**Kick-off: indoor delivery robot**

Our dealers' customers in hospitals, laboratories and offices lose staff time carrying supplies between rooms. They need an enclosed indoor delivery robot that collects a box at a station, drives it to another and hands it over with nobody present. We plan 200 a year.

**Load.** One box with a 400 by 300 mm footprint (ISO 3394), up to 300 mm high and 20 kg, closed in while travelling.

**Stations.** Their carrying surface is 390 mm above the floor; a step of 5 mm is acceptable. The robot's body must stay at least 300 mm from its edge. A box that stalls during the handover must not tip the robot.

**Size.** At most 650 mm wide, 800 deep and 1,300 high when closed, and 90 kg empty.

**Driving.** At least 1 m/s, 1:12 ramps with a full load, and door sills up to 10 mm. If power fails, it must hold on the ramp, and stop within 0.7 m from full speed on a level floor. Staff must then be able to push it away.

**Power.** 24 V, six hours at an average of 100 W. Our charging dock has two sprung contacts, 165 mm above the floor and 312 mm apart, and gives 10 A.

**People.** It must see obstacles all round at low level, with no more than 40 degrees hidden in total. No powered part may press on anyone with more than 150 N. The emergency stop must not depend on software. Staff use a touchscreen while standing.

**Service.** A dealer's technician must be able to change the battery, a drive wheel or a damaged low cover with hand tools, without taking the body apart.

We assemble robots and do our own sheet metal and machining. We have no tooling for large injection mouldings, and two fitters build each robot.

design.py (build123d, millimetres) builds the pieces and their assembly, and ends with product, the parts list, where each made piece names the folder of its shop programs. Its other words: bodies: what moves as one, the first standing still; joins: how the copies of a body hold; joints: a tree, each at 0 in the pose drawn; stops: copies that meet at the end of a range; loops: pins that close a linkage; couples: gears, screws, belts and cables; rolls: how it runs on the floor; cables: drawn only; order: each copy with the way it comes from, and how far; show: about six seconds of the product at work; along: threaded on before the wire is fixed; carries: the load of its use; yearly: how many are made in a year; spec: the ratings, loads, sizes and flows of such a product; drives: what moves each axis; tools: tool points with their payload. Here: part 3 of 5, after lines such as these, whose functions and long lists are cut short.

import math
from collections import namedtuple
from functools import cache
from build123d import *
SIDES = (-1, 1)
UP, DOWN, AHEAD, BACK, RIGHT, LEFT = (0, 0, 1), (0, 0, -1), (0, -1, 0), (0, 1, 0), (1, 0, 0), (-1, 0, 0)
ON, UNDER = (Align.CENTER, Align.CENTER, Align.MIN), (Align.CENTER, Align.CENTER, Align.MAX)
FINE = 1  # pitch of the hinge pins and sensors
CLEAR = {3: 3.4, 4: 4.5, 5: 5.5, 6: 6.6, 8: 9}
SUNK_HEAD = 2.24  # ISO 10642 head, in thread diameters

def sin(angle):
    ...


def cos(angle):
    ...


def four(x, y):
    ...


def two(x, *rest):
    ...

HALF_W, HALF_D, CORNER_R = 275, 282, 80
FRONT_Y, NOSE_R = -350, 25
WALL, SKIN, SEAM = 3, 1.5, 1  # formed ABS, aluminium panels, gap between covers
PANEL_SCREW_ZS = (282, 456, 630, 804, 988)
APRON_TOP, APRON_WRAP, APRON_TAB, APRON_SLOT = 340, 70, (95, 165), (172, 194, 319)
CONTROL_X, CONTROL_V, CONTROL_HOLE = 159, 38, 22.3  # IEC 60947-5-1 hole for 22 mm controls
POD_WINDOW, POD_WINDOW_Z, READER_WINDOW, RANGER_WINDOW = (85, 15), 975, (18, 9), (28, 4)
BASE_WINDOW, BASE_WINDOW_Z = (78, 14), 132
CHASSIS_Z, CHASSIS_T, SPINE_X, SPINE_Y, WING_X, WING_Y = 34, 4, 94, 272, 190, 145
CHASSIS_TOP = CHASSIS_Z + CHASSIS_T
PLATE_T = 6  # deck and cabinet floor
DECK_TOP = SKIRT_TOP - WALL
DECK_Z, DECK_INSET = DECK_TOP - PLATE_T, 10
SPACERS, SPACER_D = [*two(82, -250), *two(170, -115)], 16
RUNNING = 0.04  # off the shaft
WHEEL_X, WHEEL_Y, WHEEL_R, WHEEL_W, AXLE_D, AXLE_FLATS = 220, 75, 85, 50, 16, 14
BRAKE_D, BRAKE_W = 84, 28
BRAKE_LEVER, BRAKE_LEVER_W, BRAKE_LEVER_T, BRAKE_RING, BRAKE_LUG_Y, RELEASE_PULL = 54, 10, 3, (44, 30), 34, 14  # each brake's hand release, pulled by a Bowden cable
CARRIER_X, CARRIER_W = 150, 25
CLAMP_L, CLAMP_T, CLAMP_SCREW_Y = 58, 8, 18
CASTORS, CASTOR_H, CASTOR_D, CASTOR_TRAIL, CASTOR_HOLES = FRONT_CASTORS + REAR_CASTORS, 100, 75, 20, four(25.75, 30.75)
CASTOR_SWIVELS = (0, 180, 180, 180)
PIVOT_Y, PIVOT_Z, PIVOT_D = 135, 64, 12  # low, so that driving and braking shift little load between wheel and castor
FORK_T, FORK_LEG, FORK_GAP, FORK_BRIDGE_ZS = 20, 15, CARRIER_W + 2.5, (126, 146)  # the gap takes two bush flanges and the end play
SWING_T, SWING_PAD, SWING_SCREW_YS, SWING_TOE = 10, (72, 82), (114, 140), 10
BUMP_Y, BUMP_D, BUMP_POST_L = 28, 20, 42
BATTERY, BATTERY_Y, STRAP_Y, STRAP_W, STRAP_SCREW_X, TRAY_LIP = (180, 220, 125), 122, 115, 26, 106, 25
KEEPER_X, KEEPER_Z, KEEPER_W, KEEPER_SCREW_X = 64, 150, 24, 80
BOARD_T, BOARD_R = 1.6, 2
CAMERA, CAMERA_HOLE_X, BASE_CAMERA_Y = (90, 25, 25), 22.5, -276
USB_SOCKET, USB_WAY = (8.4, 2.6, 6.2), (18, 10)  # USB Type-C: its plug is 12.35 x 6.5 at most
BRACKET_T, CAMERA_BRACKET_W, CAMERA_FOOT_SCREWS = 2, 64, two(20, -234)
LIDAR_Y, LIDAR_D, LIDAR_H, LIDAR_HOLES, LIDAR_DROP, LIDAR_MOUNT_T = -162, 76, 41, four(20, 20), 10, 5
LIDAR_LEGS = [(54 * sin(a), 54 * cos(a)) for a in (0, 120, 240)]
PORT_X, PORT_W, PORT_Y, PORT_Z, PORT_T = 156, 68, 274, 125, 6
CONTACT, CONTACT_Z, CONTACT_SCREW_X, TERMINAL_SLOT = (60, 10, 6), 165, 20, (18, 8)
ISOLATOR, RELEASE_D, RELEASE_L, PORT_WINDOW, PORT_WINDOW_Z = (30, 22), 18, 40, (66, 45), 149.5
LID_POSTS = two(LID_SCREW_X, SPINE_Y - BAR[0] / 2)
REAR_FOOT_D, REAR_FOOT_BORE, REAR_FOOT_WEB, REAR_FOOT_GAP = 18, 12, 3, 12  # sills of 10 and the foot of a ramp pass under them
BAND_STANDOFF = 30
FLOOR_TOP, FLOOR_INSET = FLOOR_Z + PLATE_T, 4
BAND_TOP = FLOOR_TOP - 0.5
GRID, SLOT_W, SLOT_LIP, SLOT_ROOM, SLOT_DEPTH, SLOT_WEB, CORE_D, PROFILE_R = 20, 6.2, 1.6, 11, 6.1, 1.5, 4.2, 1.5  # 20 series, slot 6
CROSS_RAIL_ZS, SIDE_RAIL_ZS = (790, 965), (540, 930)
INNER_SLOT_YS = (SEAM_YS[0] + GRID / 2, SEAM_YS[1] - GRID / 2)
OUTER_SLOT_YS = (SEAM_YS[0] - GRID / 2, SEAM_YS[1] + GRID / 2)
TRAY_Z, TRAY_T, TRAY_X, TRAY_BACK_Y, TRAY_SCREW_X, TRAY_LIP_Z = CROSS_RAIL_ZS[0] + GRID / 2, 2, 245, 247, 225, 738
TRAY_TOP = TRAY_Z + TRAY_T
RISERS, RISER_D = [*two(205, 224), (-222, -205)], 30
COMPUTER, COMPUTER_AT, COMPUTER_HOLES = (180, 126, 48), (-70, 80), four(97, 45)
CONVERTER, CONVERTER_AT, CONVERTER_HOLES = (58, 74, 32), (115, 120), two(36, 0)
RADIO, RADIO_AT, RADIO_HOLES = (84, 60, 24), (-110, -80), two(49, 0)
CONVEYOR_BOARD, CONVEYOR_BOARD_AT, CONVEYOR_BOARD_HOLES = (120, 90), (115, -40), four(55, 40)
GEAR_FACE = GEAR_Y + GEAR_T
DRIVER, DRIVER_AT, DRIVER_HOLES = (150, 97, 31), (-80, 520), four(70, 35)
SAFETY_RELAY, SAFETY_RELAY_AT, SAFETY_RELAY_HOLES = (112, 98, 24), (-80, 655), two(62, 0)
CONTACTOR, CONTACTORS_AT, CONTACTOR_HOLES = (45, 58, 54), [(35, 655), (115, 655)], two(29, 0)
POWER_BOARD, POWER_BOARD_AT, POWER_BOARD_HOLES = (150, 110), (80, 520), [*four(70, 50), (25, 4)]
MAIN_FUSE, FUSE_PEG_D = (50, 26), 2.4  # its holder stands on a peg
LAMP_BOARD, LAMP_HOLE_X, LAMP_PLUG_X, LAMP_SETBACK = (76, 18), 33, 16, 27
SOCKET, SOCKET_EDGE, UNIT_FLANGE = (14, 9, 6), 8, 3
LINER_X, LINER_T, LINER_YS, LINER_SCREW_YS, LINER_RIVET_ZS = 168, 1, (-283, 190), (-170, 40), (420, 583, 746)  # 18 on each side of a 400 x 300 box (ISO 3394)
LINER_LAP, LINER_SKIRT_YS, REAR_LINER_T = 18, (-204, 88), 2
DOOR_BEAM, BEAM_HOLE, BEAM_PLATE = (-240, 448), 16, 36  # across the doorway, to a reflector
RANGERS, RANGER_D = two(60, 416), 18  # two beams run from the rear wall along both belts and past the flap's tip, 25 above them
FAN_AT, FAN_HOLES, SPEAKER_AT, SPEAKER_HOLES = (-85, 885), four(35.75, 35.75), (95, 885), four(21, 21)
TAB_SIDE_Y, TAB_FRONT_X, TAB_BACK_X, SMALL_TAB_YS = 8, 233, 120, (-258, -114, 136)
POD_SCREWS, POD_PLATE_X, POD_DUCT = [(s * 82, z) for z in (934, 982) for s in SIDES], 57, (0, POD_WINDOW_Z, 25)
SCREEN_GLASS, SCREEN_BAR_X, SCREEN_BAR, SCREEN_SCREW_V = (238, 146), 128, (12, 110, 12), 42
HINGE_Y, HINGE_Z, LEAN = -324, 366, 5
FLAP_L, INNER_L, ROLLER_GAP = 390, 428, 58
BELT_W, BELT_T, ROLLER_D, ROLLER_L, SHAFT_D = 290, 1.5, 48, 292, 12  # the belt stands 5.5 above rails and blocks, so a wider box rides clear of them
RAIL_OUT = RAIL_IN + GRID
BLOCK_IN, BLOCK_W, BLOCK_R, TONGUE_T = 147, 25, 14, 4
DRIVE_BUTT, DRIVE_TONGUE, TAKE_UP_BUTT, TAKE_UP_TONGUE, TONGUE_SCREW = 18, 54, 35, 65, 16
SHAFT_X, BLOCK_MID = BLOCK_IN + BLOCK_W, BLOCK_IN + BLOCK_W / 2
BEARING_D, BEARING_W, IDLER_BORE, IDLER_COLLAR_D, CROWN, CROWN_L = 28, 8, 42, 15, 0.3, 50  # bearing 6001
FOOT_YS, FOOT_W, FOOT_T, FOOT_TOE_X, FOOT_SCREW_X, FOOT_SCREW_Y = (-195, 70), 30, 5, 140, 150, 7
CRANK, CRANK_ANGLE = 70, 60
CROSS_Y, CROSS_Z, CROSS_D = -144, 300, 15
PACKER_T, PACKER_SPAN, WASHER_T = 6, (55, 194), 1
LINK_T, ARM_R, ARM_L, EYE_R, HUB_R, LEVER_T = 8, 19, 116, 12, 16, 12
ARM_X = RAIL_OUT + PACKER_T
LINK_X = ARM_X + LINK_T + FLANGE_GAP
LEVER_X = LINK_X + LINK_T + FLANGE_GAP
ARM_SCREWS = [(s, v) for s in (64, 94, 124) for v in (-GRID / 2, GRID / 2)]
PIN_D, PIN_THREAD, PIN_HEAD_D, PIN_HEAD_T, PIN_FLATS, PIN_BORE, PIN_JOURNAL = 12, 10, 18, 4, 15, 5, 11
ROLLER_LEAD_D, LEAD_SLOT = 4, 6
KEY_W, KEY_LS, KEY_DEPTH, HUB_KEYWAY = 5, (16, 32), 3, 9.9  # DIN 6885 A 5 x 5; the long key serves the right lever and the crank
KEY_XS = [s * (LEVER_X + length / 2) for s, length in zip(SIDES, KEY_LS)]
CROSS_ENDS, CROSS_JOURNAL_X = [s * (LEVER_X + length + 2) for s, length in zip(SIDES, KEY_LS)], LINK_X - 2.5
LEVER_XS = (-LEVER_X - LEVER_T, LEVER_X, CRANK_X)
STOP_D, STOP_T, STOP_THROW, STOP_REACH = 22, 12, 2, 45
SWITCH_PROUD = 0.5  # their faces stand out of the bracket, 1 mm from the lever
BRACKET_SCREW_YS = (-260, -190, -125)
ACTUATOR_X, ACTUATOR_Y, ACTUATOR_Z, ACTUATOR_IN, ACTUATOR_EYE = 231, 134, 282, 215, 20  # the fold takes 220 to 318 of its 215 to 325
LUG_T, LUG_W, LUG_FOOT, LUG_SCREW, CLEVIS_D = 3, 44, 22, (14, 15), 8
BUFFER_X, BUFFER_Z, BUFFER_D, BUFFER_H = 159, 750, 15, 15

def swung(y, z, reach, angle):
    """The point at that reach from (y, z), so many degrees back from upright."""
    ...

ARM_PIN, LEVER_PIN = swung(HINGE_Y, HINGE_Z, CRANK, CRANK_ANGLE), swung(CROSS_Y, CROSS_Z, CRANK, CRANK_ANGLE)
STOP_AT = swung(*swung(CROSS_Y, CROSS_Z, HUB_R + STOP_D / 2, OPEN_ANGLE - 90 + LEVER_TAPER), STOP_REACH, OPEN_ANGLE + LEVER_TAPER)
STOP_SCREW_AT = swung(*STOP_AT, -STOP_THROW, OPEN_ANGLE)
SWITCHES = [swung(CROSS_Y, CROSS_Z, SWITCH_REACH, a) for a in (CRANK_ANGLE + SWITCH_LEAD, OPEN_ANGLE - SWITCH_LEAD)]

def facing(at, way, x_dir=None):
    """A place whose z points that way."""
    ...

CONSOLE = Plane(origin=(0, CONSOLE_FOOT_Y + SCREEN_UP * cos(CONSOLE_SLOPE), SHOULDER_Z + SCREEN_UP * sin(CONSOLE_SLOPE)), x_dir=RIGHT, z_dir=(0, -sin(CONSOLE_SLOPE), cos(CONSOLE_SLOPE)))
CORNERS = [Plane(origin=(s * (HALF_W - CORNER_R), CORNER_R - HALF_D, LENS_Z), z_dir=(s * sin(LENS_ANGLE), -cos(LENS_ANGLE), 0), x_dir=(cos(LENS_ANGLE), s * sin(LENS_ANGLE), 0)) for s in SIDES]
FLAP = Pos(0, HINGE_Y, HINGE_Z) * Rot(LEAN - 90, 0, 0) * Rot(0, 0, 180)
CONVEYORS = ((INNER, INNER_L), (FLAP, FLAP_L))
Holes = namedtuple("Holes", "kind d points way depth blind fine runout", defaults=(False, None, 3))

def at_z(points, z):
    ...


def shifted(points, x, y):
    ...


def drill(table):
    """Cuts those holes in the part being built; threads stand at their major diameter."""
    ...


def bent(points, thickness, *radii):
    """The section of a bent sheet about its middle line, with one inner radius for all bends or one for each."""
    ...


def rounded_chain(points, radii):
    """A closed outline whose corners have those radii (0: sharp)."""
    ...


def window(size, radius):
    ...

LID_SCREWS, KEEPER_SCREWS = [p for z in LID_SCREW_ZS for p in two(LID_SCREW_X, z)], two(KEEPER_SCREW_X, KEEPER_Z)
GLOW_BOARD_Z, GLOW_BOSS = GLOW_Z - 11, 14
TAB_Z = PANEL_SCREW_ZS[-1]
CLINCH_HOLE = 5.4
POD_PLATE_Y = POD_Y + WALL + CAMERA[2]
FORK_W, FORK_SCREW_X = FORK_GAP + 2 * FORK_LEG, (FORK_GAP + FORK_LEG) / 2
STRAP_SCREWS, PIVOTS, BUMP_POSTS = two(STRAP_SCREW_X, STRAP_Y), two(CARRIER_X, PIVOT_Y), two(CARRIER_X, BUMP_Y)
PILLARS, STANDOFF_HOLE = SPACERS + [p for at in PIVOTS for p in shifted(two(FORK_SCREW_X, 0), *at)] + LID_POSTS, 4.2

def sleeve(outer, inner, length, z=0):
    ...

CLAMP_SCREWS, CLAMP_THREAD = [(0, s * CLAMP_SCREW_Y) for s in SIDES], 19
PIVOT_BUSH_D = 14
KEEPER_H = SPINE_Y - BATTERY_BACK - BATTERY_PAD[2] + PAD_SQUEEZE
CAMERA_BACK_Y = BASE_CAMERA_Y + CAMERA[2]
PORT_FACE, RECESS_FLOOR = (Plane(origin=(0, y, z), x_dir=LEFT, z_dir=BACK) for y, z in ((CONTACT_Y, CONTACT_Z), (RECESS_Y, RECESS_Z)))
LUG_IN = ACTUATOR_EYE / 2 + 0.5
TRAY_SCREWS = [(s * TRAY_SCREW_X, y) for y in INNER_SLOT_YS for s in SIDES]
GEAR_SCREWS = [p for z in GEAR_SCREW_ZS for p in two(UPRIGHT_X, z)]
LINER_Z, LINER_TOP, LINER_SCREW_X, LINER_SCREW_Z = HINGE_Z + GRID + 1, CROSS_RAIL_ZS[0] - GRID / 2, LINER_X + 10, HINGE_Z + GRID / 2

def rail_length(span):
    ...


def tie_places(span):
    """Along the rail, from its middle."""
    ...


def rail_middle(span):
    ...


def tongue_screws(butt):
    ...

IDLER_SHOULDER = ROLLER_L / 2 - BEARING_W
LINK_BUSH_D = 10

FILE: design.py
def make_cross_shaft():
    """Along z, which is the robot's x; the keyways face +x."""
    with BuildPart() as shaft:
        with Locations((0, 0, CROSS_ENDS[0])):
            Cylinder((CROSS_D - RUNNING) / 2, CROSS_ENDS[1] - CROSS_ENDS[0], align=ON)
        chamfer(shaft.edges().filter_by(GeomType.CIRCLE), 0.5)
        Cylinder(CROSS_D / 2, 2 * CROSS_JOURNAL_X)  # bright bar as drawn
        with BuildSketch(Plane(origin=(CROSS_D / 2 - KEY_DEPTH, 0, 0), x_dir=UP, z_dir=RIGHT)):
            for x, length in zip(KEY_XS, KEY_LS):
                with Locations((x, 0)):
                    SlotOverall(length, KEY_W)
        extrude(amount=KEY_DEPTH, mode=Mode.SUBTRACT)
    return shaft.part


PIN_BUSH_D, CROSS_BUSH_D = 14, 17
BRACKET_HOLES = [
    Holes("ream", PIN_BUSH_D, [(HINGE_Y, HINGE_Z, LINK_T)], UP, LINK_T),
    Holes("ream", CROSS_BUSH_D, [(CROSS_Y, CROSS_Z, LINK_T)], UP, LINK_T),
    Holes("tap", 8, [(*STOP_SCREW_AT, LINK_T)], UP, LINK_T),
    Holes("tap", 8, at_z(SWITCHES, LINK_T), UP, LINK_T, fine=FINE),
    Holes("tap", 5, [(y, FLOOR_TOP, LINK_T / 2) for y in BRACKET_SCREW_YS], AHEAD, 12, True)]


def hinge_bracket_blank():
    toe, heel = -HALF_D + 8, CROSS_Y + 38
    outline = [(toe, FLOOR_TOP), (heel, FLOOR_TOP), (heel, CROSS_Z + 18), (STOP_AT[0], STOP_AT[1] + 15), (HINGE_Y + 32, HINGE_Z - 14), (HINGE_Y + 8, HINGE_Z + HUB_R),
               (HINGE_Y - HUB_R, HINGE_Z + HUB_R), (HINGE_Y - HUB_R, HINGE_Z - 12), (toe, APRON_SLOT[2] + 1)]
    with BuildPart() as blank:
        with BuildSketch():
            add(rounded_chain(outline, [0, 0, 8, 20, 15, 12, 14, 12, 8]))
            with Locations((toe + 52, FLOOR_TOP + 48)):
                RectangleRounded(50, 40, 12, mode=Mode.SUBTRACT)
            SlotCenterPoint((HINGE_Y - HUB_R, HINGE_Z), (HINGE_Y, HINGE_Z), LEAD_SLOT, mode=Mode.SUBTRACT)
            fillet(vertices().sort_by_distance((HINGE_Y - HUB_R, HINGE_Z))[:2], 1.5)
        extrude(amount=LINK_T)
    return blank.part


def make_hinge_bracket():
    """Flat, in the robot's y and z: it carries the hinge, the cross shaft, the stop and the flap switches.
    The roller's lead slides into the eye through the slot in its unloaded front; bush and pin follow over the lead from outside."""
    with BuildPart() as bracket:
        add(hinge_bracket_blank())
        drill(BRACKET_HOLES)
    return bracket.part


def make_hinge_pin():
    """Screwed into the arm with thread lock, up to its shoulder at z = 0. An open spanner turns it by its flats, with the roller's lead already through its bore."""
    with BuildPart() as pin:
        Cylinder(PIN_THREAD / 2, LINK_T - 0.5, align=UNDER)
        Cylinder((PIN_D - RUNNING) / 2, PIN_JOURNAL, align=ON)
        with Locations((0, 0, PIN_JOURNAL)):
            Cylinder(PIN_HEAD_D / 2, PIN_HEAD_T, align=ON)
        ends = pin.edges().filter_by(GeomType.CIRCLE).sort_by(Axis.Z)
        chamfer([ends[0], ends[-1]], 0.7)
        with Locations((0, 0, -2)):  # thread relief
            add(sleeve(PIN_D, PIN_THREAD - 1.5, 2), mode=Mode.SUBTRACT)
        with BuildSketch():
            Circle(PIN_BORE / 2)
            with Locations(*two((PIN_FLATS + PIN_HEAD_D) / 2, 0)):
                Rectangle(PIN_HEAD_D, PIN_HEAD_D)
        extrude(amount=20, both=True, mode=Mode.SUBTRACT)
    return pin.part


STOP_HOLES = [Holes("plain", CLEAR[8], [(-STOP_THROW, 0, STOP_T)], UP, STOP_T)]


def make_flap_stop():
    """An eccentric: turned on its screw, it levels the open flap."""
    with BuildPart() as stop:
        Cylinder(STOP_D / 2, STOP_T, align=ON)
        drill(STOP_HOLES)
    return stop.part


LUG_H = ACTUATOR_Z - FLOOR_TOP
LUG_HOLES = [Holes("plain", CLEVIS_D + 0.2, [(LUG_T, 0, LUG_H)], RIGHT, LUG_T)]


def make_actuator_lug():
    """One of two that form the actuator's rear fork; x = 0 faces the eye."""
    with BuildPart() as lug:
        with BuildSketch(Plane.XZ):
            add(bent([(LUG_T / 2, LUG_H + 12), (LUG_T / 2, LUG_T / 2), (LUG_FOOT, LUG_T / 2)], LUG_T, LUG_T))
        extrude(amount=LUG_W / 2, both=True)
        with BuildSketch(Plane.YZ):
            half = [(LUG_W / 2, 0), (LUG_W / 2, 9), (12, 15), (9, LUG_H + 9)]
            add(rounded_chain(half + [(-y, z) for y, z in half[::-1]], [0, 0, 6, 8, 8, 6, 0, 0]))
        extrude(amount=LUG_FOOT, mode=Mode.INTERSECT)
        with Locations(*[(LUG_SCREW[0], s * LUG_SCREW[1], 0) for s in SIDES]):
            Cylinder(CLEAR[5] / 2, 2 * LUG_T, mode=Mode.SUBTRACT)
        drill(LUG_HOLES)
    return lug.part


# ======== Circuit boards


def bare_board(size, holes):
    with BuildPart() as board:
        with BuildSketch():
            RectangleRounded(*size, BOARD_R)
            with Locations(*holes):
                Circle(3.2 / 2, mode=Mode.SUBTRACT)
        extrude(amount=BOARD_T)
    return board.part


def make_power_board():
    with BuildPart() as board:
        add(bare_board(POWER_BOARD, POWER_BOARD_HOLES))
        with Locations((*MAIN_FUSE, BOARD_T)):
            Hole(FUSE_PEG_D / 2)
    return board.part


def make_conveyor_board():
    return bare_board(CONVEYOR_BOARD, CONVEYOR_BOARD_HOLES)


def make_lamp_board():
    return bare_board(LAMP_BOARD, two(LAMP_HOLE_X, 0))


# ======== Bought parts

BUTTON_HEADS = {3: (5.7, 1.65, 2), 4: (7.6, 2.2, 2.5), 5: (9.5, 2.75, 3), 6: (10.5, 3.3, 4), 8: (14, 4.4, 5)}  # across, high, key
CAP_KEYS = {3: 2.5, 4: 3, 5: 4, 6: 5, 8: 6}


@cache
def make_screw(name):
    """By its catalogue name, such as "ISO7380 M4x6"."""
    kind, size = name.split(",")[0].split()
    d, length = map(float, size.lstrip("M").split("x"))
    r, tip = d / 2, [(0, -length), (0.38 * d, -length), (d / 2, 0.12 * d - length)]
    if kind == "ISO7380":
        across, top, key = BUTTON_HEADS[d]
        side = [(r, 0), (across / 2, 0), (across / 2, 0.15 * top), (0.41 * across, 0.6 * top), (0.68 * key, top)]
    elif kind == "ISO4762":
        top, key = d, CAP_KEYS[d]
        side = [(r, 0), (0.75 * d + 0.5, 0), (0.75 * d + 0.5, 0.9 * d), (0.65 * d + 0.5, d)]
    elif kind == "ISO10642":
        top, key = 0, BUTTON_HEADS[d][2]
        side = [(r, r - SUNK_HEAD * r), (SUNK_HEAD * r, 0)]
    elif kind == "ISO4026":
        top, key, side = 0, r, [(r, 0)]
    else:  # tapping screw
        top, key, tip = 2.4, 2, [(0, -length), (0.3, -length), (r, 2.3 - length)]
        side = [(r, 0), (2.75, 0), (2.75, 1.4), (1.8, top)]
    with BuildPart() as screw:
        with BuildSketch(Plane.XZ):
            Polygon(*tip, *side, (0, top), align=None)
        revolve(axis=Axis.Z)
        with BuildSketch(Plane.XY.offset(top)):
            RegularPolygon(key / 2, 6, major_radius=False)
        extrude(amount=-0.35 * d, mode=Mode.SUBTRACT)
    return screw.part


def hexagon(flats, bore, height, collar=0):
    with BuildPart() as nut:
        with BuildSketch():
            RegularPolygon(flats / 2, 6, major_radius=False)
            Circle(bore / 2, mode=Mode.SUBTRACT)
        extrude(amount=height)
        if collar:  # round the nylon insert
            add(sleeve(0.9 * flats, bore, collar, height))
    return nut.part


def make_m6_nut():
    return hexagon(10, 6, 5.2, 1.8)


def make_arm_washer():
    return sleeve(10, 5.3, WASHER_T)


def make_m4_nut():
    return hexagon(7, 4, 3.2, 1.8)


def make_m3_nut():
    return hexagon(5.5, 3, 2.4, 1.6)


def make_sensor_nut():
    return hexagon(18, 12, 6)


def make_switch_nut():
    return hexagon(13, 8, 4)


def make_control_nut():
    return hexagon(26, 22, 4)


def slot_nut(d):
    """Its shoulders bear under the slot's lips on z = 0; the slot runs along x."""
    with BuildPart() as nut:
        with BuildSketch(Plane.YZ):
            half = [(4, -3.1), (5, -2.1), (5, 0), (2.9, 0), (2.9, 1.3)]
            Polygon(*half, *[(-u, z) for u, z in half[::-1]], align=None)
        extrude(amount=4.5, both=True)
        Cylinder(d / 2, 10, mode=Mode.SUBTRACT)
    return nut.part


def make_slot_nut():
    return slot_nut(4)


def make_ball_slot_nut():
    """For upright slots: the sprung ball in its tail presses on the slot's floor and keeps it at its height."""
    with BuildPart() as nut:
        add(slot_nut(4))
        extrude(nut.faces().sort_by(Axis.X)[-1], amount=5)
        with Locations((6.5, 0, SLOT_LIP - SLOT_DEPTH + 2)):
            Sphere(2)
    return nut.part


def make_slot_cover():
    """Closes the slot in a flap rail's outer edge, which lies on z = 0; the end blocks keep it in."""
    with BuildPart() as cover:
        with BuildSketch(Plane.XZ):
            half = [(2.2, -1), (2.2, -3.5), (3, -3.5), (3.7, -SLOT_LIP), (3, -SLOT_LIP), (3, 0), (3.8, 0), (3.4, 0.5)]
            Polygon(*half, *[(-x, z) for x, z in half[::-1]], align=None)
        extrude(amount=rail_length(FLAP_L) / 2, both=True)
    return cover.part


def make_arm_slot_nut():
    return slot_nut(5)


def make_insert():
    return sleeve(5, 4, 6, -6)


def make_small_insert():
    return sleeve(4, 3, 4, -4)


def clinch_nut(d, hole, across, height):
    with BuildPart() as nut:
        Cylinder(across / 2, height, align=ON)
        Cylinder(hole / 2, 0.9, align=UNDER)
        Cylinder(d / 2, 6, mode=Mode.SUBTRACT)
    return nut.part


def make_clinch_nut():
    return clinch_nut(4, CLINCH_HOLE, 7.9, 2)


def make_unit_clinch_nut():
    return clinch_nut(3, STANDOFF_HOLE, 6.3, 1.5)


STANDOFF_L = 12


def make_board_standoff():
    return sleeve(STANDOFF_HOLE, 3, STANDOFF_L)


def make_band_standoff():
    """Its stud points up from z = 0."""
    with BuildPart() as standoff:
        with BuildSketch():
            RegularPolygon(3.5, 6, major_radius=False)
        extrude(amount=-BAND_STANDOFF)
        Cylinder(2, PLATE_T, align=ON)
        with Locations((0, 0, -BAND_STANDOFF)):
            Cylinder(2, 9, align=ON, mode=Mode.SUBTRACT)
    return standoff.part


def make_lidar_spacer():
    return sleeve(8, 4.3, LIDAR_DROP)


def make_rivet():
    """As set, with a round head on each side."""
    r, head, high, grip = 1.6, 2.8, 1.92, LINER_T + REAR_LINER_T
    with BuildPart() as rivet:
        with BuildSketch(Plane.XZ):
            with BuildLine():
                Polyline((head, 0), (r, 0), (r, -grip), (head, -grip))
                RadiusArc((head, -grip), (0, -grip - high), 3)
                Line((0, -grip - high), (0, high))
                RadiusArc((0, high), (head, 0), 3)
            make_face()
        revolve(axis=Axis.Z)
    return rivet.part


def grommet(hole, bore, panel):
    """The panel lies under z = 0; the small lip is pushed through it."""
    with BuildPart() as ring:
        for z, lip in ((1, 3), (-panel - 1, 1.5)):
            with Locations((0, 0, z)):
                Cylinder(hole / 2 + lip, 2)
        fillet(ring.edges().filter_by(GeomType.CIRCLE), 0.8)
        Cylinder(hole / 2, panel, align=UNDER)
        Cylinder(bore / 2, 4 * panel + 4, mode=Mode.SUBTRACT)
    return ring.part


def make_riser_grommet():
    return grommet(RISER_D, 24, TRAY_T)


def make_pod_grommet():
    return grommet(POD_DUCT[2], 20, SKIN)


OVERSIZE = 0.06  # plastic bushes are sold so, for an H7 seat


def flanged_bush(bore, outer, length, flange):
    """The flange, 1 thick, stands on z = 0."""
    with BuildPart() as bush:
        Cylinder(flange / 2, 1, align=ON)
        Cylinder((outer + OVERSIZE) / 2, length - 1, align=UNDER)
        Cylinder(bore / 2 + 0.02, 2 * length, mode=Mode.SUBTRACT)
    return bush.part


def make_hinge_bush():
    return flanged_bush(PIN_D, PIN_BUSH_D, 9, 20)


def make_shaft_bush():
    return flanged_bush(CROSS_D, CROSS_BUSH_D, 9, 23)


def make_link_bush():
    return flanged_bush(CLEVIS_D, LINK_BUSH_D, 7.5, 15)


def make_cable_bush():
    """Lines the left hinge pin, where the roller's lead leaves the flap; the lead's crimped contacts pass it one by one, and latch into their plug afterwards."""
    return flanged_bush(ROLLER_LEAD_D + 0.2, PIN_BORE, 22, 8)


def make_pivot_bush():
    return flanged_bush(PIVOT_D, PIVOT_BUSH_D, FORK_LEG, 20)


def make_arm_pin():
    """A shoulder screw; its shoulder stands on z = 0."""
    with BuildPart() as screw:
        Cylinder(3, 11, align=UNDER)
        Cylinder(7.97 / 2, 10, align=ON)
        with Locations((0, 0, 10)):
            Cylinder(6.5, 5.5, align=ON)
        with BuildSketch(Plane.XY.offset(15.5)):
            RegularPolygon(2, 6, major_radius=False)
        extrude(amount=-3.3, mode=Mode.SUBTRACT)
    return screw.part


def parallel_key(length):
    with BuildPart() as key:
        with BuildSketch():
            SlotOverall(length, KEY_W)
        extrude(amount=KEY_W)
    return key.part


def make_key():
    return parallel_key(KEY_LS[0])


def make_long_key():
    return parallel_key(KEY_LS[1])


# From the head to the clip's groove, with end play
PIVOT_GRIP, CLEVIS_GRIP, LEVER_GRIP, CRANK_GRIP = (span + 0.5 for span in (FORK_W, 2 * (LUG_IN + LUG_T), LEVER_X + LEVER_T - LINK_X, ACTUATOR_X + ACTUATOR_EYE / 2 - LINK_X))
CLIPS = {CLEVIS_D: (6, 12, 0.7, 5.3), PIVOT_D: (9, 18.5, 1.1, 7.6)}  # DIN 6799: groove, outside, thickness, mouth


def clevis_pin(length, grip, d=CLEVIS_D):
    groove, width = CLIPS[d][0], CLIPS[d][2] + 0.05
    with BuildPart() as pin:
        Cylinder((d - RUNNING) / 2, length, align=UNDER)
        Cylinder(0.75 * d, d / 4, align=ON)
        with Locations((0, 0, -grip - width)):
            add(sleeve(d + 1, groove, width), mode=Mode.SUBTRACT)
    return pin.part


def make_clevis_pin():
    return clevis_pin(30, CLEVIS_GRIP)


def make_pivot_pin():
    return clevis_pin(65, PIVOT_GRIP, PIVOT_D)


def make_lever_pin():
    return clevis_pin(25, LEVER_GRIP)


def make_crank_pin():
    """One pin through the actuator's rod, the crank, the right lever and its link."""
    return clevis_pin(60, CRANK_GRIP)


def pin_clip(d):
    groove, outside, thickness, gap = CLIPS[d]
    with BuildPart() as clip:
        with BuildSketch():
            Circle(outside / 2)
            Circle(groove / 2, mode=Mode.SUBTRACT)
            Rectangle(outside, gap, align=(Align.MIN, Align.CENTER), mode=Mode.SUBTRACT)
        extrude(amount=thickness)
    return clip.part


def make_clevis_clip():
    return pin_clip(CLEVIS_D)


def make_pivot_clip():
    return pin_clip(PIVOT_D)


def make_bearing_inner_ring():
    return sleeve(17.1, SHAFT_D, BEARING_W)


def make_bearing_outer_ring():
    return sleeve(BEARING_D, 17.4, BEARING_W)


HUB_IN = WHEEL_X - CARRIER_X - CARRIER_W / 2  # from the wheel's middle to the axle's shoulder


def make_hub_motor_stator():
    """With the axle; z points outward along it, from the wheel's middle."""
    with BuildPart() as stator:
        Cylinder(56, 32)
        with Locations((0, 0, 20)):
            Cylinder(11, HUB_IN + 20, align=UNDER)
        with BuildSketch(Plane.XY.offset(-HUB_IN)):
            Circle(AXLE_D / 2)
            Rectangle(AXLE_D, AXLE_FLATS, mode=Mode.INTERSECT)
        extrude(amount=-CARRIER_W - 2)
    return stator.part


BRAKE_MIDDLE, RELEASE_ANGLE = Plane.XY.offset(-(WHEEL_W + BRAKE_W) / 2 - 1), math.degrees(RELEASE_PULL / BRAKE_LEVER)


def brake_lever_outline(play=0, angles=(0,)):
    with BuildSketch() as outline:
        Circle(BRAKE_RING[0] / 2 + play)
        for angle in angles:
            SlotCenterPoint(swung(0, 0, BRAKE_LEVER / 2, angle), (0, 0), BRAKE_LEVER_W + 2 * play)
        Circle(BRAKE_RING[1] / 2 - play / 2, mode=Mode.SUBTRACT)
    return outline.sketch


def make_wheel_brake():
    """The hub motor's brake, keyed to its axle; springs close it on a disc of the hub when its coil is dead. Either lug takes the release cable's sheath."""
    with BuildPart() as brake:
        with Locations(BRAKE_MIDDLE):
            Cylinder(BRAKE_D / 2, BRAKE_W)
        chamfer(brake.edges().sort_by(Axis.Z)[0], 2)
        Cylinder(11, 4 * HUB_IN, mode=Mode.SUBTRACT)
        with Locations(BRAKE_MIDDLE):
            with Locations(*two(BRAKE_LUG_Y, 0)):
                Box(4, BRAKE_LEVER + 5, 10, align=(Align.CENTER, Align.MIN, Align.CENTER))
            with Locations(facing((0, BRAKE_LEVER, 0), RIGHT)):
                Cylinder(2.25, BRAKE_D, mode=Mode.SUBTRACT)
        extrude(BRAKE_MIDDLE * brake_lever_outline(0.1, [k * RELEASE_ANGLE / 2 for k in range(-2, 3)]), amount=BRAKE_LEVER_T / 2 + 0.1, both=True, mode=Mode.SUBTRACT)
    return brake.part


def make_brake_lever():
    """Turned either way, its ball ramps lift the brake against the springs, which also turn it back."""
    with BuildPart() as lever:
        extrude(BRAKE_MIDDLE * brake_lever_outline(), amount=BRAKE_LEVER_T / 2, both=True)
    return lever.part


KNOB_D, KNOB_H, KNOB_STEM_D, PLUNGER_D, PLUNGER_L, RELEASE_LIP = 24, 24, 8, 13, 12, 6


def make_brake_release():
    """Its collar seats on z = 0; both Bowden cables and the switch's lead leave the barrel's end."""
    with BuildPart() as barrel:
        Cylinder(KNOB_D / 2, 2, align=ON)
        Cylinder(RELEASE_D / 2, RELEASE_L, align=UNDER)
        Cylinder(KNOB_STEM_D / 2 + 0.05, 2 * RELEASE_LIP, mode=Mode.SUBTRACT)
        with Locations((0, 0, -RELEASE_LIP)):
            Cylinder(PLUNGER_D / 2 + 0.05, RELEASE_PULL + PLUNGER_L, align=UNDER, mode=Mode.SUBTRACT)
    return barrel.part

def make_brake_release_knob():
    low, stem = -RELEASE_LIP - RELEASE_PULL, KNOB_STEM_D / 2
    side = [(0, low - PLUNGER_L), (PLUNGER_D / 2, low - PLUNGER_L), (PLUNGER_D / 2, low), (stem, low), (stem, KNOB_H - 7), (KNOB_D / 2, KNOB_H - 6), (KNOB_D / 2, KNOB_H), (0, KNOB_H)]
    with BuildPart() as knob:
        with BuildSketch(Plane.XZ):
            add(rounded_chain(side, [0, 0, 0, 0, 2, 2, 2, 0]))
        revolve(axis=Axis.Z)
    return knob.part


def make_hub_motor_rotor():
    with BuildPart() as rotor:
        Cylinder(67, WHEEL_W)
        chamfer(rotor.edges().filter_by(GeomType.CIRCLE), 2)
        Cylinder(56.5, 33, mode=Mode.SUBTRACT)
        with Locations((0, 0, 20.2)):
            Cylinder(11.05, WHEEL_W, align=UNDER, mode=Mode.SUBTRACT)
    return rotor.part


def make_tyre():
    with BuildPart() as tyre:
        Cylinder(WHEEL_R, WHEEL_W - 4)
        fillet(tyre.edges().filter_by(GeomType.CIRCLE), 8)
        Cylinder(67, WHEEL_W, mode=Mode.SUBTRACT)
        with Locations((0, 0, -9), (0, 0, 6)):
            add(sleeve(2 * WHEEL_R + 2, 2 * WHEEL_R - 5, 3), mode=Mode.SUBTRACT)
    return tyre.part


CASTOR_PLATE_T, CASTOR_CROWN = 2.5, -11.5
CASTOR_AXLE = Plane(origin=(0, -CASTOR_TRAIL, CASTOR_D / 2 - CASTOR_H), z_dir=RIGHT)


def make_castor_plate():
    with BuildPart() as plate:
        with BuildSketch():
            RectangleRounded(67, 77, 6)
            with Locations(*CASTOR_HOLES):
                Circle(CLEAR[6] / 2, mode=Mode.SUBTRACT)
        extrude(amount=-CASTOR_PLATE_T)
        Cylinder(22, 6.8, align=UNDER)  # upper race
        Cylinder(5, 16, align=UNDER)  # king pin
        with Locations((0, 0, CASTOR_CROWN - 2.7)):
            Cylinder(7.5, 2, align=UNDER)
    return plate.part


def make_castor_fork():
    with BuildPart() as fork:
        with BuildSketch(Plane.YZ):
            low = CASTOR_AXLE.origin.Z
            add(rounded_chain([(25, CASTOR_CROWN), (-25, CASTOR_CROWN), (-CASTOR_TRAIL - 13, low - 11), (-CASTOR_TRAIL + 7, low - 11), (25, CASTOR_CROWN - 9)], [0, 0, 8, 10, 0]))
        extrude(amount=18.5, both=True)
        with Locations((0, 0, CASTOR_CROWN - 2.5)):
            Box(32, 120, 100, align=UNDER, mode=Mode.SUBTRACT)
        with Locations((0, 0, CASTOR_CROWN)):
            Cylinder(25, 4.5, align=ON)  # lower race
        Cylinder(5.1, 20, align=UNDER, mode=Mode.SUBTRACT)
        with Locations(CASTOR_AXLE):
            Cylinder(4, 46)
    return fork.part


def make_castor_wheel():
    with BuildPart() as wheel:
        with Locations(CASTOR_AXLE):
            Cylinder(CASTOR_D / 2, 25)
        fillet(wheel.edges().filter_by(GeomType.CIRCLE), 4)
        with Locations(CASTOR_AXLE):
            Cylinder(9, 31.6)
            Cylinder(4.05, 40, mode=Mode.SUBTRACT)
    return wheel.part


def make_motor_roller_core():
    """Shaft, motor and planetary gear, about z; the flats at y take the set screws."""
    with BuildPart() as core:
        Cylinder((SHAFT_D - RUNNING) / 2, 2 * SHAFT_X)
        Cylinder(17, 220)
        with Locations(*[(0, s * SHAFT_D / 2, k * (BLOCK_MID + 2)) for s in SIDES for k in SIDES]):
            Box(SHAFT_D, 2, BLOCK_W - 4, mode=Mode.SUBTRACT)
    return core.part


def make_motor_roller_shell():
    with BuildPart() as shell:
        Cylinder(ROLLER_D / 2, ROLLER_L)
        Cylinder(17.5, 220.4, mode=Mode.SUBTRACT)
        Cylinder(SHAFT_D / 2 + 0.02, ROLLER_L, mode=Mode.SUBTRACT)
    return shell.part


def belt(span):
    with BuildPart() as loop:
        with BuildSketch(Plane.YZ):
            with Locations((span / 2, 0)):
                SlotCenterToCenter(span, ROLLER_D + 2 * BELT_T)
                SlotCenterToCenter(span, ROLLER_D, mode=Mode.SUBTRACT)
        extrude(amount=BELT_W / 2, both=True)
    return loop.part


def make_flap_belt():
    return belt(FLAP_L)


def make_inner_belt():
    return belt(INNER_L)


ACTUATOR_MOTOR_Y, ACTUATOR_NOSE = 38, ACTUATOR_IN - 18


def make_actuator_housing():
    """The rear pin lies along x through the origin, the rod points to +z, the motor lies at +y."""
    with BuildPart() as housing:
        with BuildSketch(Plane.XY.offset(16)):
            SlotCenterPoint((0, ACTUATOR_MOTOR_Y / 2), (0, 0), 42)
        extrude(amount=30)
        fillet(housing.edges().filter_by(lambda e: e.bounding_box().size.Z < 0.01), 2.5)
        with Locations((0, ACTUATOR_MOTOR_Y, 46)):
            Cylinder(17, 58, align=ON)
        Box(ACTUATOR_EYE, ACTUATOR_EYE, 17, align=ON)
        Cylinder(ACTUATOR_EYE / 2, ACTUATOR_EYE, rotation=(0, 90, 0))
        Cylinder(CLEVIS_D / 2 + 0.05, ACTUATOR_EYE, rotation=(0, 90, 0), mode=Mode.SUBTRACT)
        with Locations((0, 0, 46)):
            Cylinder(16.5, ACTUATOR_NOSE - 46, align=ON)
            Cylinder(ACTUATOR_EYE / 2 + 0.1, ACTUATOR_IN, align=ON, mode=Mode.SUBTRACT)
    return housing.part


def make_actuator_rod():
    """The origin is its eye."""
    with BuildPart() as rod:
        with Locations((0, 0, 10)):
            Cylinder(ACTUATOR_EYE / 2, ACTUATOR_IN + 10 - 46, align=UNDER)
        chamfer(rod.edges().group_by(Axis.Z)[-1], 2)
        Cylinder(4.05, 2 * ACTUATOR_EYE, rotation=(0, 90, 0), mode=Mode.SUBTRACT)
    return rod.part


def make_flap_switch():
    """Its face is at z = 0."""
    with BuildPart() as switch:
        Cylinder(4, SWITCH_L - 8, align=ON)
        Cylinder(3, SWITCH_L, align=ON)
    return switch.part


def barrel_sensor(d, length):
    """Its lens collar seats on z = 0, the barrel points down."""
    with BuildPart() as sensor:
        Cylinder(d / 2 + 1.5, LINER_T, align=ON)
        Cylinder(d / 2, length, align=UNDER)
    return sensor.part


def make_box_sensor():
    return barrel_sensor(12, SENSOR_L)


def make_box_ranger():
    return barrel_sensor(RANGER_D, RANGER_L)


def make_ranger_nut():
    return hexagon(24, RANGER_D, 4)


def make_reflector():
    with BuildPart() as reflector:
        with BuildSketch():
            RectangleRounded(BEAM_PLATE, BEAM_PLATE, 4)
        extrude(amount=3)
    return reflector.part


def rubber_buffer(d, stud):
    with BuildPart() as buffer:
        Cylinder(d / 2, BUFFER_H, align=ON)
        fillet(buffer.edges().sort_by(Axis.Z)[-1], BUFFER_R)
        Cylinder(stud / 2, 10, align=UNDER)
    return buffer.part


def make_buffer():
    return rubber_buffer(BUFFER_D, 4)


def make_bump_buffer():
    return rubber_buffer(BUMP_D, 6)


ISOLATOR_DEPTH, CONTROL_DEPTH, SWITCH_L, SENSOR_L, RANGER_L, FAN_T, SPEAKER_T, BUFFER_R = 26, 40, 40, 30, 45, 25, 32, 2
BATTERY_SOCKETS, BATTERY_SOCKET_H = {"power": (30, 50), "CAN": (-30, 50)}, 6
HANDLE, HANDLE_T, HANDLE_Z = (110, 30, 16), 4, 85


def make_battery():
    """Its pull handle and two keyed sockets face the hatch."""
    back = BATTERY[1] / 2
    with BuildPart() as battery:
        Box(*BATTERY, align=ON)
        fillet(battery.edges(), 5)
        with Locations(*[facing((x, back, z), BACK, RIGHT) for x, z in BATTERY_SOCKETS.values()]):
            Box(18, 10, BATTERY_SOCKET_H, align=ON)
        with BuildSketch(Plane.XY.offset(HANDLE_Z)):
            with Locations((0, back)):
                RectangleRounded(HANDLE[0], 2 * HANDLE[1], 3 * HANDLE_T)
                RectangleRounded(HANDLE[0] - 2 * HANDLE_T, 2 * (HANDLE[1] - HANDLE_T), 2 * HANDLE_T, mode=Mode.SUBTRACT)
        extrude(amount=HANDLE[2] / 2, both=True)
    return battery.part


Unit = namedtuple("Unit", "size holes screw sockets ribs")
DRIVER_UNIT, COMPUTER_UNIT = Unit(DRIVER, DRIVER_HOLES, 3, 3, 10), Unit(COMPUTER, COMPUTER_HOLES, 3, 6, 14)
CONVERTER_UNIT, RADIO_UNIT = Unit(CONVERTER, CONVERTER_HOLES, 3, 2, 6), Unit(RADIO, RADIO_HOLES, 3, 2, 0)
SAFETY_UNIT, CONTACTOR_UNIT = Unit(SAFETY_RELAY, SAFETY_RELAY_HOLES, 3, 3, 0), Unit(CONTACTOR, CONTACTOR_HOLES, 3, 2, 0)


def case_length(unit):
    return min(unit.size[0], 2 * max(x for x, _ in unit.holes) - 12)


def sockets(unit, at=(0, 0), z=0):
    """The floors of its keyed sockets: the front row from the left, then the rear row."""
    pitch = case_length(unit) / unit.sockets
    return [(at[0] + (k - (unit.sockets - 1) / 2) * pitch, at[1] + s * (unit.size[1] / 2 - SOCKET_EDGE), z + unit.size[2] - SOCKET[2]) for s in SIDES for k in range(unit.sockets)]


def cased(unit):
    """A cased unit with a mounting flange at each end."""
    length, (_, width, height) = case_length(unit), unit.size
    with BuildPart() as case:
        Box(length, width, height, align=ON)
        fillet(case.edges().filter_by(Axis.Z), 3)
        with BuildSketch():
            RectangleRounded(2 * max(x for x, _ in unit.holes) + 10, width, 3)
            with Locations(*unit.holes):
                Circle(CLEAR[unit.screw] / 2, mode=Mode.SUBTRACT)
        extrude(amount=UNIT_FLANGE)
        if unit.ribs:
            pitch = (length - 10) / unit.ribs
            with Locations((0, 0, height)), GridLocations(pitch, 0, unit.ribs, 1):
                Box(pitch / 2, width - 4 * SOCKET_EDGE, 7, align=UNDER, mode=Mode.SUBTRACT)
        with Locations(*sockets(unit)):
            Box(*SOCKET, align=ON, mode=Mode.SUBTRACT)
    return case.part


def make_wheel_driver():
    return cased(DRIVER_UNIT)


def make_safety_relay():
    return cased(SAFETY_UNIT)


def make_contactor():
    return cased(CONTACTOR_UNIT)


def make_computer():
    return cased(COMPUTER_UNIT)


def make_converter():
    return cased(CONVERTER_UNIT)


def make_radio():
    return cased(RADIO_UNIT)


def make_antenna():
    with BuildPart() as antenna:
        with BuildSketch():
            RectangleRounded(20, 100, 4)
        extrude(amount=4)
    return antenna.part


def make_lidar():
    with BuildPart() as lidar:
        Cylinder(LIDAR_D / 2, 20, align=ON)
        Cylinder(LIDAR_D / 2 - 3, LIDAR_H, align=ON)
        fillet(lidar.edges().sort_by(Axis.Z)[-1], 4)
        with Locations(*LIDAR_HOLES):
            Cylinder(1.5, 7, align=ON, mode=Mode.SUBTRACT)
    return lidar.part


def make_depth_camera():
    """Its back lies on z = 0."""
    with BuildPart() as camera:
        with BuildSketch():
            SlotOverall(*CAMERA[:2])
        extrude(amount=CAMERA[2])
        with Locations(*[(x, 0, CAMERA[2]) for x in (-28, 0, 28)]):
            Cylinder(4, 1, mode=Mode.SUBTRACT)  # lenses and projector
        with Locations(*two(CAMERA_HOLE_X, 0)):
            Cylinder(1.5, 6, align=ON, mode=Mode.SUBTRACT)
        extrude(window(USB_SOCKET[:2], USB_SOCKET[1] / 2), amount=USB_SOCKET[2], mode=Mode.SUBTRACT)
    return camera.part


def window_module(size, opening, radius, proud):
    """A small sensor whose face fills its window; its shoulder lies on z = 0."""
    with BuildPart() as module:
        Box(*size, align=UNDER)
        extrude(window((opening[0] - 0.6, opening[1] - 0.6), radius), amount=proud)
    return module.part


def make_code_reader():
    return window_module((26, 14, 12), READER_WINDOW, 1, WALL - 0.7)


def make_range_sensor():
    return window_module((34, 8, 3), RANGER_WINDOW, RANGER_WINDOW[1] / 2, 1.7)


def make_screen():
    """Its touch glass lies behind the console's window, against the cap's inner face at z = 0."""
    with BuildPart() as screen:
        Box(*SCREEN_GLASS, SCREEN_BAR[2], align=UNDER)
        with BuildSketch(Plane.XY.offset(-SCREEN_BAR[2])):
            RectangleRounded(2 * SCREEN_BAR_X + 12, 2 * SCREEN_SCREW_V + 14, 4)
            with Locations(*four(SCREEN_BAR_X, SCREEN_SCREW_V)):
                Circle(CLEAR[3] / 2, mode=Mode.SUBTRACT)
        extrude(amount=-BRACKET_T)
    return screen.part


def control_body(height):
    """Bezel and threaded barrel of a 22 mm control, with its contacts in the barrel's end."""
    with BuildPart() as body:
        Cylinder(14.5, height, align=ON)
        chamfer(body.edges().sort_by(Axis.Z)[-1], 1.2)
        Cylinder(11, 16, align=UNDER)
        Cylinder(9.5, CONTROL_DEPTH, align=UNDER)
        with Locations((0, 0, height)):
            Cylinder(11.5, 3, align=UNDER, mode=Mode.SUBTRACT)
    return body.part


BEZEL_H, BUZZER_H = 9, 5


def make_button_body():
    return control_body(BEZEL_H)


def make_buzzer_body():
    with BuildPart() as body:
        add(control_body(BUZZER_H))
        with Locations((0, 0, 1.5)), PolarLocations(14.5, 20):  # grip ribs
            Box(1.6, 2, BUZZER_H, align=ON, mode=Mode.SUBTRACT)
    return body.part


def make_button_cap():
    with BuildPart() as cap:
        with Locations((0, 0, BEZEL_H - 3)):
            Cylinder(11.5, 3.5, align=ON)
        fillet(cap.edges().sort_by(Axis.Z)[-1], 0.5)
    return cap.part


def make_stop_head():
    with BuildPart() as head:
        with BuildSketch(Plane.XZ):
            add(rounded_chain([(0, BEZEL_H - 3), (11.5, BEZEL_H - 3), (11.5, BEZEL_H + 1), (14, BEZEL_H + 1), (14, 22), (20, 22), (20, 30), (0, 32)], [0, 0, 0, 0, 0, 1.5, 4, 0]))
        revolve(axis=Axis.Z)
    return head.part


def make_buzzer_head():
    with BuildPart() as head:
        with Locations((0, 0, BUZZER_H - 3)):
            Cylinder(11.5, 3, align=ON)
        with Locations((0, 0, BUZZER_H)):
            Cylinder(13.5, 11, align=ON)
        chamfer(head.edges().sort_by(Axis.Z)[-1], 1)
        with Locations((0, 0, BUZZER_H + 11)), PolarLocations(7.5, 6):
            Box(6, 2.5, 4, mode=Mode.SUBTRACT)  # sound slots
    return head.part


def make_isolator():
    with BuildPart() as isolator:
        Box(*ISOLATOR, ISOLATOR_DEPTH, align=UNDER)
        Box(ISOLATOR[0] + 3, ISOLATOR[1] + 3, 2, align=ON)
        Box(ISOLATOR[0] - 8, ISOLATOR[1] - 6, 4.5, align=ON)
        with BuildSketch(Plane.XZ):
            for s in SIDES:
                Polygon(*[(s * u, z) for u, z in ((ISOLATOR[0] / 2, -10), (ISOLATOR[0] / 2 + 0.8, -2.1), (ISOLATOR[0] / 2, -2.1))][::s], align=None)
        extrude(amount=5, both=True)
    return isolator.part


def make_fan():
    with BuildPart() as fan:
        with BuildSketch():
            RectangleRounded(80, 80, 4)
            with Locations(*FAN_HOLES):
                Circle(4.3 / 2, mode=Mode.SUBTRACT)
            Circle(38, mode=Mode.SUBTRACT)
        extrude(amount=FAN_T)
        Cylinder(17.5, FAN_T - 1, align=ON)
        Box(78, 4, 3, align=ON)
        Box(4, 78, 3, align=ON)
        with Locations((0, 0, 14)), PolarLocations(26, 7):
            Box(20, 19, 1.2, rotation=(40, 0, 0))
    return fan.part


def make_speaker():
    """It faces down, its flange on z = 0."""
    with BuildPart() as speaker:
        with BuildSketch():
            RectangleRounded(52, 52, 5)
            with Locations(*SPEAKER_HOLES):
                Circle(CLEAR[3] / 2, mode=Mode.SUBTRACT)
        extrude(amount=2)
        with Locations((0, 0, 2)):
            Cone(24, 15, 16, align=ON)
        with Locations((0, 0, 18)):
            Cylinder(20, SPEAKER_T - 18, align=ON)
        Cone(22, 8, 12, align=ON, mode=Mode.SUBTRACT)
    return speaker.part


# ======== Where every copy stands. A fastener's z points the way it is drawn out


def standing(points, z):
    return [Pos(x, y, z) for x, y in points]


def pointing(points, z, way):
    return [facing((x, y, z), way, RIGHT) for x, y in points]


def on_face(points, y, way):
    """Points (x, z) on a front or rear face; y is up."""
    return [facing((x, y, z), way, Vector(UP).cross(Vector(way))) for x, z in points]


def on_sides(points, x, sense=1):
    """Points (y, z) on the left and on the right, pointing outward; y is up."""
    return [facing((s * x, y, z), (s * sense, 0, 0), (0, s * sense, 0)) for s in SIDES for y, z in points]


def side_plates(x, thickness):
    """A flat piece, drawn in y and z, on the left and on the right."""
    return [Location(Plane.YZ.offset(u)) for u in (-x - thickness, x)]


def on_conveyors(places_for):
    return [frame * at for frame, span in CONVEYORS for at in places_for(span)]


def under(screws, grip, along):
    """The slot nuts of those screws; their slot runs that way."""
    return [facing((at * Pos(0, 0, -grip - SLOT_LIP)).position, at.z_axis.direction, along) for at in screws]


def slanting(angle):
    return (0, sin(angle), cos(angle))


def each(frames, places):
    return [frame * at for frame in frames for at in places]


OVER = Rot(180, 0, 0)
CLAMPS, WHEELS = pointing(two(CARRIER_X, WHEEL_Y), WHEEL_R - AXLE_FLATS / 2, DOWN), on_sides([(WHEEL_Y, WHEEL_R)], WHEEL_X)
PIVOT_PINS = on_sides([(PIVOT_Y, PIVOT_Z)], CARRIER_X + FORK_W / 2)
PORTS = standing(two(PORT_X, 0), 0)
CONTACTS, (RELEASE, ISOLATOR_AT) = each(PORTS, [Location(PORT_FACE)]), each(PORTS, [Location(RECESS_FLOOR)])
CASTOR_PLATES = standing(CASTORS, CASTOR_H)
CASTOR_FORKS = [at * Rot(0, 0, angle) for at, angle in zip(CASTOR_PLATES, CASTOR_SWIVELS)]
LIDAR_Z = DECK_Z - LIDAR_DROP
LIDAR_SCREWS = shifted(LIDAR_LEGS, 0, LIDAR_Y)
LIGHT_BAR = facing((0, -HALF_D, BAND_TOP), AHEAD, RIGHT)
LAMP_BOARDS = [Location(c.offset(CORNER_R - LAMP_SETBACK - BOARD_T)) for c in CORNERS] + [LIGHT_BAR * Pos(0, GLOW_BOARD_Z - BAND_TOP, -WALL - GLOW_BOSS - BOARD_T)]
CROSS_RAILS = [(y, z) for z, ys in zip(CROSS_RAIL_ZS, (INNER_SLOT_YS, OUTER_SLOT_YS)) for y in ys]
PANEL_SCREWS = on_sides([(y, z) for y in INNER_SLOT_YS + OUTER_SLOT_YS for z in PANEL_SCREW_ZS], HALF_W)
TRAY_FIXINGS = standing(TRAY_SCREWS, TRAY_TOP)
GEAR_FIXINGS = on_face(GEAR_SCREWS, GEAR_FACE, BACK)
LINER_FEET = on_sides([(y, LINER_SCREW_Z) for y in LINER_SCREW_YS], LINER_X + LINER_T)
LINER_HEADS = pointing([p for y in INNER_SLOT_YS for p in two(LINER_SCREW_X, y)], LINER_TOP - LINER_T, DOWN)
FOOT_FIXINGS = on_sides([(y + k * FOOT_SCREW_Y, HINGE_Z - GRID / 2) for y in FOOT_YS for k in SIDES], RAIL_OUT + FOOT_T)
DRIVE_BLOCKS = on_conveyors(lambda span: [facing((s * BLOCK_IN, 0, 0), (s, 0, 0), BACK) for s in SIDES])
TAKE_UP_BLOCKS = on_conveyors(lambda span: [facing((s * BLOCK_IN, span, 0), (s, 0, 0), AHEAD) for s in SIDES])
ROLLERS, IDLERS = (on_conveyors(lambda span: [facing((0, k * span, 0), RIGHT, BACK)]) for k in (0, 1))
BEARINGS = on_conveyors(lambda span: on_sides([(span, 0)], IDLER_SHOULDER))
ARM_FIXINGS = each([FLAP], on_sides(ARM_SCREWS, ARM_X + LINK_T + WASHER_T))
CROSS_SHAFT = facing((0, CROSS_Y, CROSS_Z), RIGHT, slanting(CRANK_ANGLE))
LEVERS = [CROSS_SHAFT * Pos(0, 0, x) for x in LEVER_XS]
KEYS = [CROSS_SHAFT * facing((CROSS_D / 2 - KEY_DEPTH, 0, x), RIGHT, UP) for x in KEY_XS]
ROD_WAY = Vector(0, LEVER_PIN[0] - ACTUATOR_Y, LEVER_PIN[1] - ACTUATOR_Z).normalized()
CLEVIS = facing((ACTUATOR_X - LUG_IN - LUG_T, ACTUATOR_Y, ACTUATOR_Z), LEFT, DOWN)  # drawn out from the service opening, it frees the flap
LEVER_HEAD, CRANK_HEAD = facing((-LEVER_X - LEVER_T, *LEVER_PIN), LEFT, DOWN), facing((ACTUATOR_X + ACTUATOR_EYE / 2, *LEVER_PIN), RIGHT, DOWN)
HATCH = facing((0, HALF_D + SKIN, 0), AHEAD, RIGHT)
CAP_TABS = on_sides([(TAB_SIDE_Y, TAB_Z)], HALF_W - SKIN) + on_face(two(TAB_FRONT_X, TAB_Z), FRONT_Y + SKIN, AHEAD) + on_face(two(TAB_BACK_X, TAB_Z), HALF_D - SKIN, BACK)
SMALL_CAP_TABS = on_sides([(y, TAB_Z) for y in SMALL_TAB_YS], HALF_W - SKIN)
START, RESET, BUZZER, STOP = (Location(CONSOLE) * Pos(x, v) for v, x in ((-CONTROL_V, -CONTROL_X), (CONTROL_V, -CONTROL_X), (-CONTROL_V, CONTROL_X), (CONTROL_V, CONTROL_X)))
BOX_SENSOR, BOX_RANGERS = facing((-LINER_X - LINER_T, *DOOR_BEAM), RIGHT, BACK), on_face(RANGERS, LINER_YS[1], AHEAD)
FLAP_SWITCHES = [facing((-LINK_X - LINK_T - SWITCH_PROUD, *p), RIGHT) for p in SWITCHES]
SET_SCREW_L, ANTENNAS = 8, two(150, 120)


def tongue_places(span):
    return tongue_screws(DRIVE_BUTT) + [(span - u, v) for u, v in tongue_screws(TAKE_UP_BUTT)]


def tie_ys(span):
    return [rail_middle(span) + u for u in tie_places(span)]


PLACES = {
    # Base
    "Chassis plate": [Pos(0, 0, CHASSIS_Z)],
    "Spacer": standing(SPACERS, CHASSIS_TOP),
    "Hatch post": [at * Rot(0, 0, 90) for at in standing(LID_POSTS, CHASSIS_TOP)],
    "Rear foot": pointing(LID_POSTS, CHASSIS_Z, DOWN),
    "Chassis screw": pointing(PILLARS[:-2], CHASSIS_Z, DOWN) + pointing(LID_POSTS, CHASSIS_Z - REAR_FOOT_WEB, DOWN),
    "Pivot block": on_face(two(CARRIER_X, 0), PIVOT_Y + FORK_T / 2, AHEAD),
    "Pivot bush": each(standing(PIVOTS, PIVOT_Z), on_sides([(0, 0)], FORK_GAP / 2, -1)),
    "Castor arm": [Pos(s * CARRIER_X, 0, CASTOR_H + SWING_T * (s < 0)) * Rot(0, 90 - 90 * s, 0) for s in SIDES],
    "Castor arm screw": standing([p for y in SWING_SCREW_YS for p in two(CARRIER_X, y)], CASTOR_H + SWING_T),
    "Pivot pin": PIVOT_PINS,
    "Pivot clip": [facing((at * Pos(0, 0, -PIVOT_GRIP - CLIPS[PIVOT_D][2] - 0.02)).position, at.z_axis.direction, DOWN) for at in PIVOT_PINS],
    "Pivot set screw": pointing(PIVOTS, PIVOT_Z - (PIVOT_D - RUNNING) / 2 - SET_SCREW_L, DOWN),
    "Bump post": standing(BUMP_POSTS, DECK_Z - BUMP_POST_L),
    "Bump buffer": pointing(BUMP_POSTS, DECK_Z - BUMP_POST_L, DOWN) + standing(BUMP_POSTS, CHASSIS_TOP),
    "Hanger screw": standing(BUMP_POSTS, DECK_TOP),
    "Wheel carrier": each(side_plates(CARRIER_X - CARRIER_W / 2, CARRIER_W), [Pos(WHEEL_Y, WHEEL_R)]),
    "Axle clamp": CLAMPS,
    "Clamp screw": each(CLAMPS, standing(CLAMP_SCREWS, CLAMP_T)),
    "Hub motor stator": WHEELS,
    "Wheel brake": WHEELS,
    "Brake lever": WHEELS,
    "Hub motor rotor": WHEELS,
    "Tyre": WHEELS,
    "Battery tray": [Pos(0, BATTERY_Y, CHASSIS_TOP)],
    "Battery": [Pos(0, BATTERY_Y, CHASSIS_TOP + SKIN)],
    "Battery strap": [Pos(0, STRAP_Y, CHASSIS_TOP + SKIN)],
    "Battery keeper": on_face([(0, KEEPER_Z)], SPINE_Y, AHEAD),
    "Keeper screw": on_face(KEEPER_SCREWS, SPINE_Y - SKIN, AHEAD),
    "Battery pad": on_face([(0, KEEPER_Z)], SPINE_Y - KEEPER_H, AHEAD),
    "Strap screw": standing(STRAP_SCREWS, CHASSIS_TOP + 2 * SKIN),
    "Camera bracket": [Pos(0, CAMERA_BACK_Y, CHASSIS_TOP)],
    "Depth camera": on_face([(0, BASE_WINDOW_Z)], CAMERA_BACK_Y, AHEAD) + on_face([(0, POD_WINDOW_Z)], POD_PLATE_Y, AHEAD),
    "Camera screw": on_face(two(CAMERA_HOLE_X, BASE_WINDOW_Z), CAMERA_BACK_Y + BRACKET_T, BACK) + on_face(two(CAMERA_HOLE_X, POD_WINDOW_Z), POD_PLATE_Y + BRACKET_T, BACK),
    "Camera bracket screw": standing(CAMERA_FOOT_SCREWS, CHASSIS_TOP + BRACKET_T),
    "Release block": PORTS[:1],
    "Charging block": PORTS[1:],
    "Charging contact": CONTACTS,
    "Contact screw": each(CONTACTS, pointing(two(CONTACT_SCREW_X, 0), -PORT_T, DOWN)),
    "Terminal screw": each(CONTACTS, [OVER]),
    "Isolator": [ISOLATOR_AT],
    "Brake release": [RELEASE],
    "Brake release knob": [RELEASE],
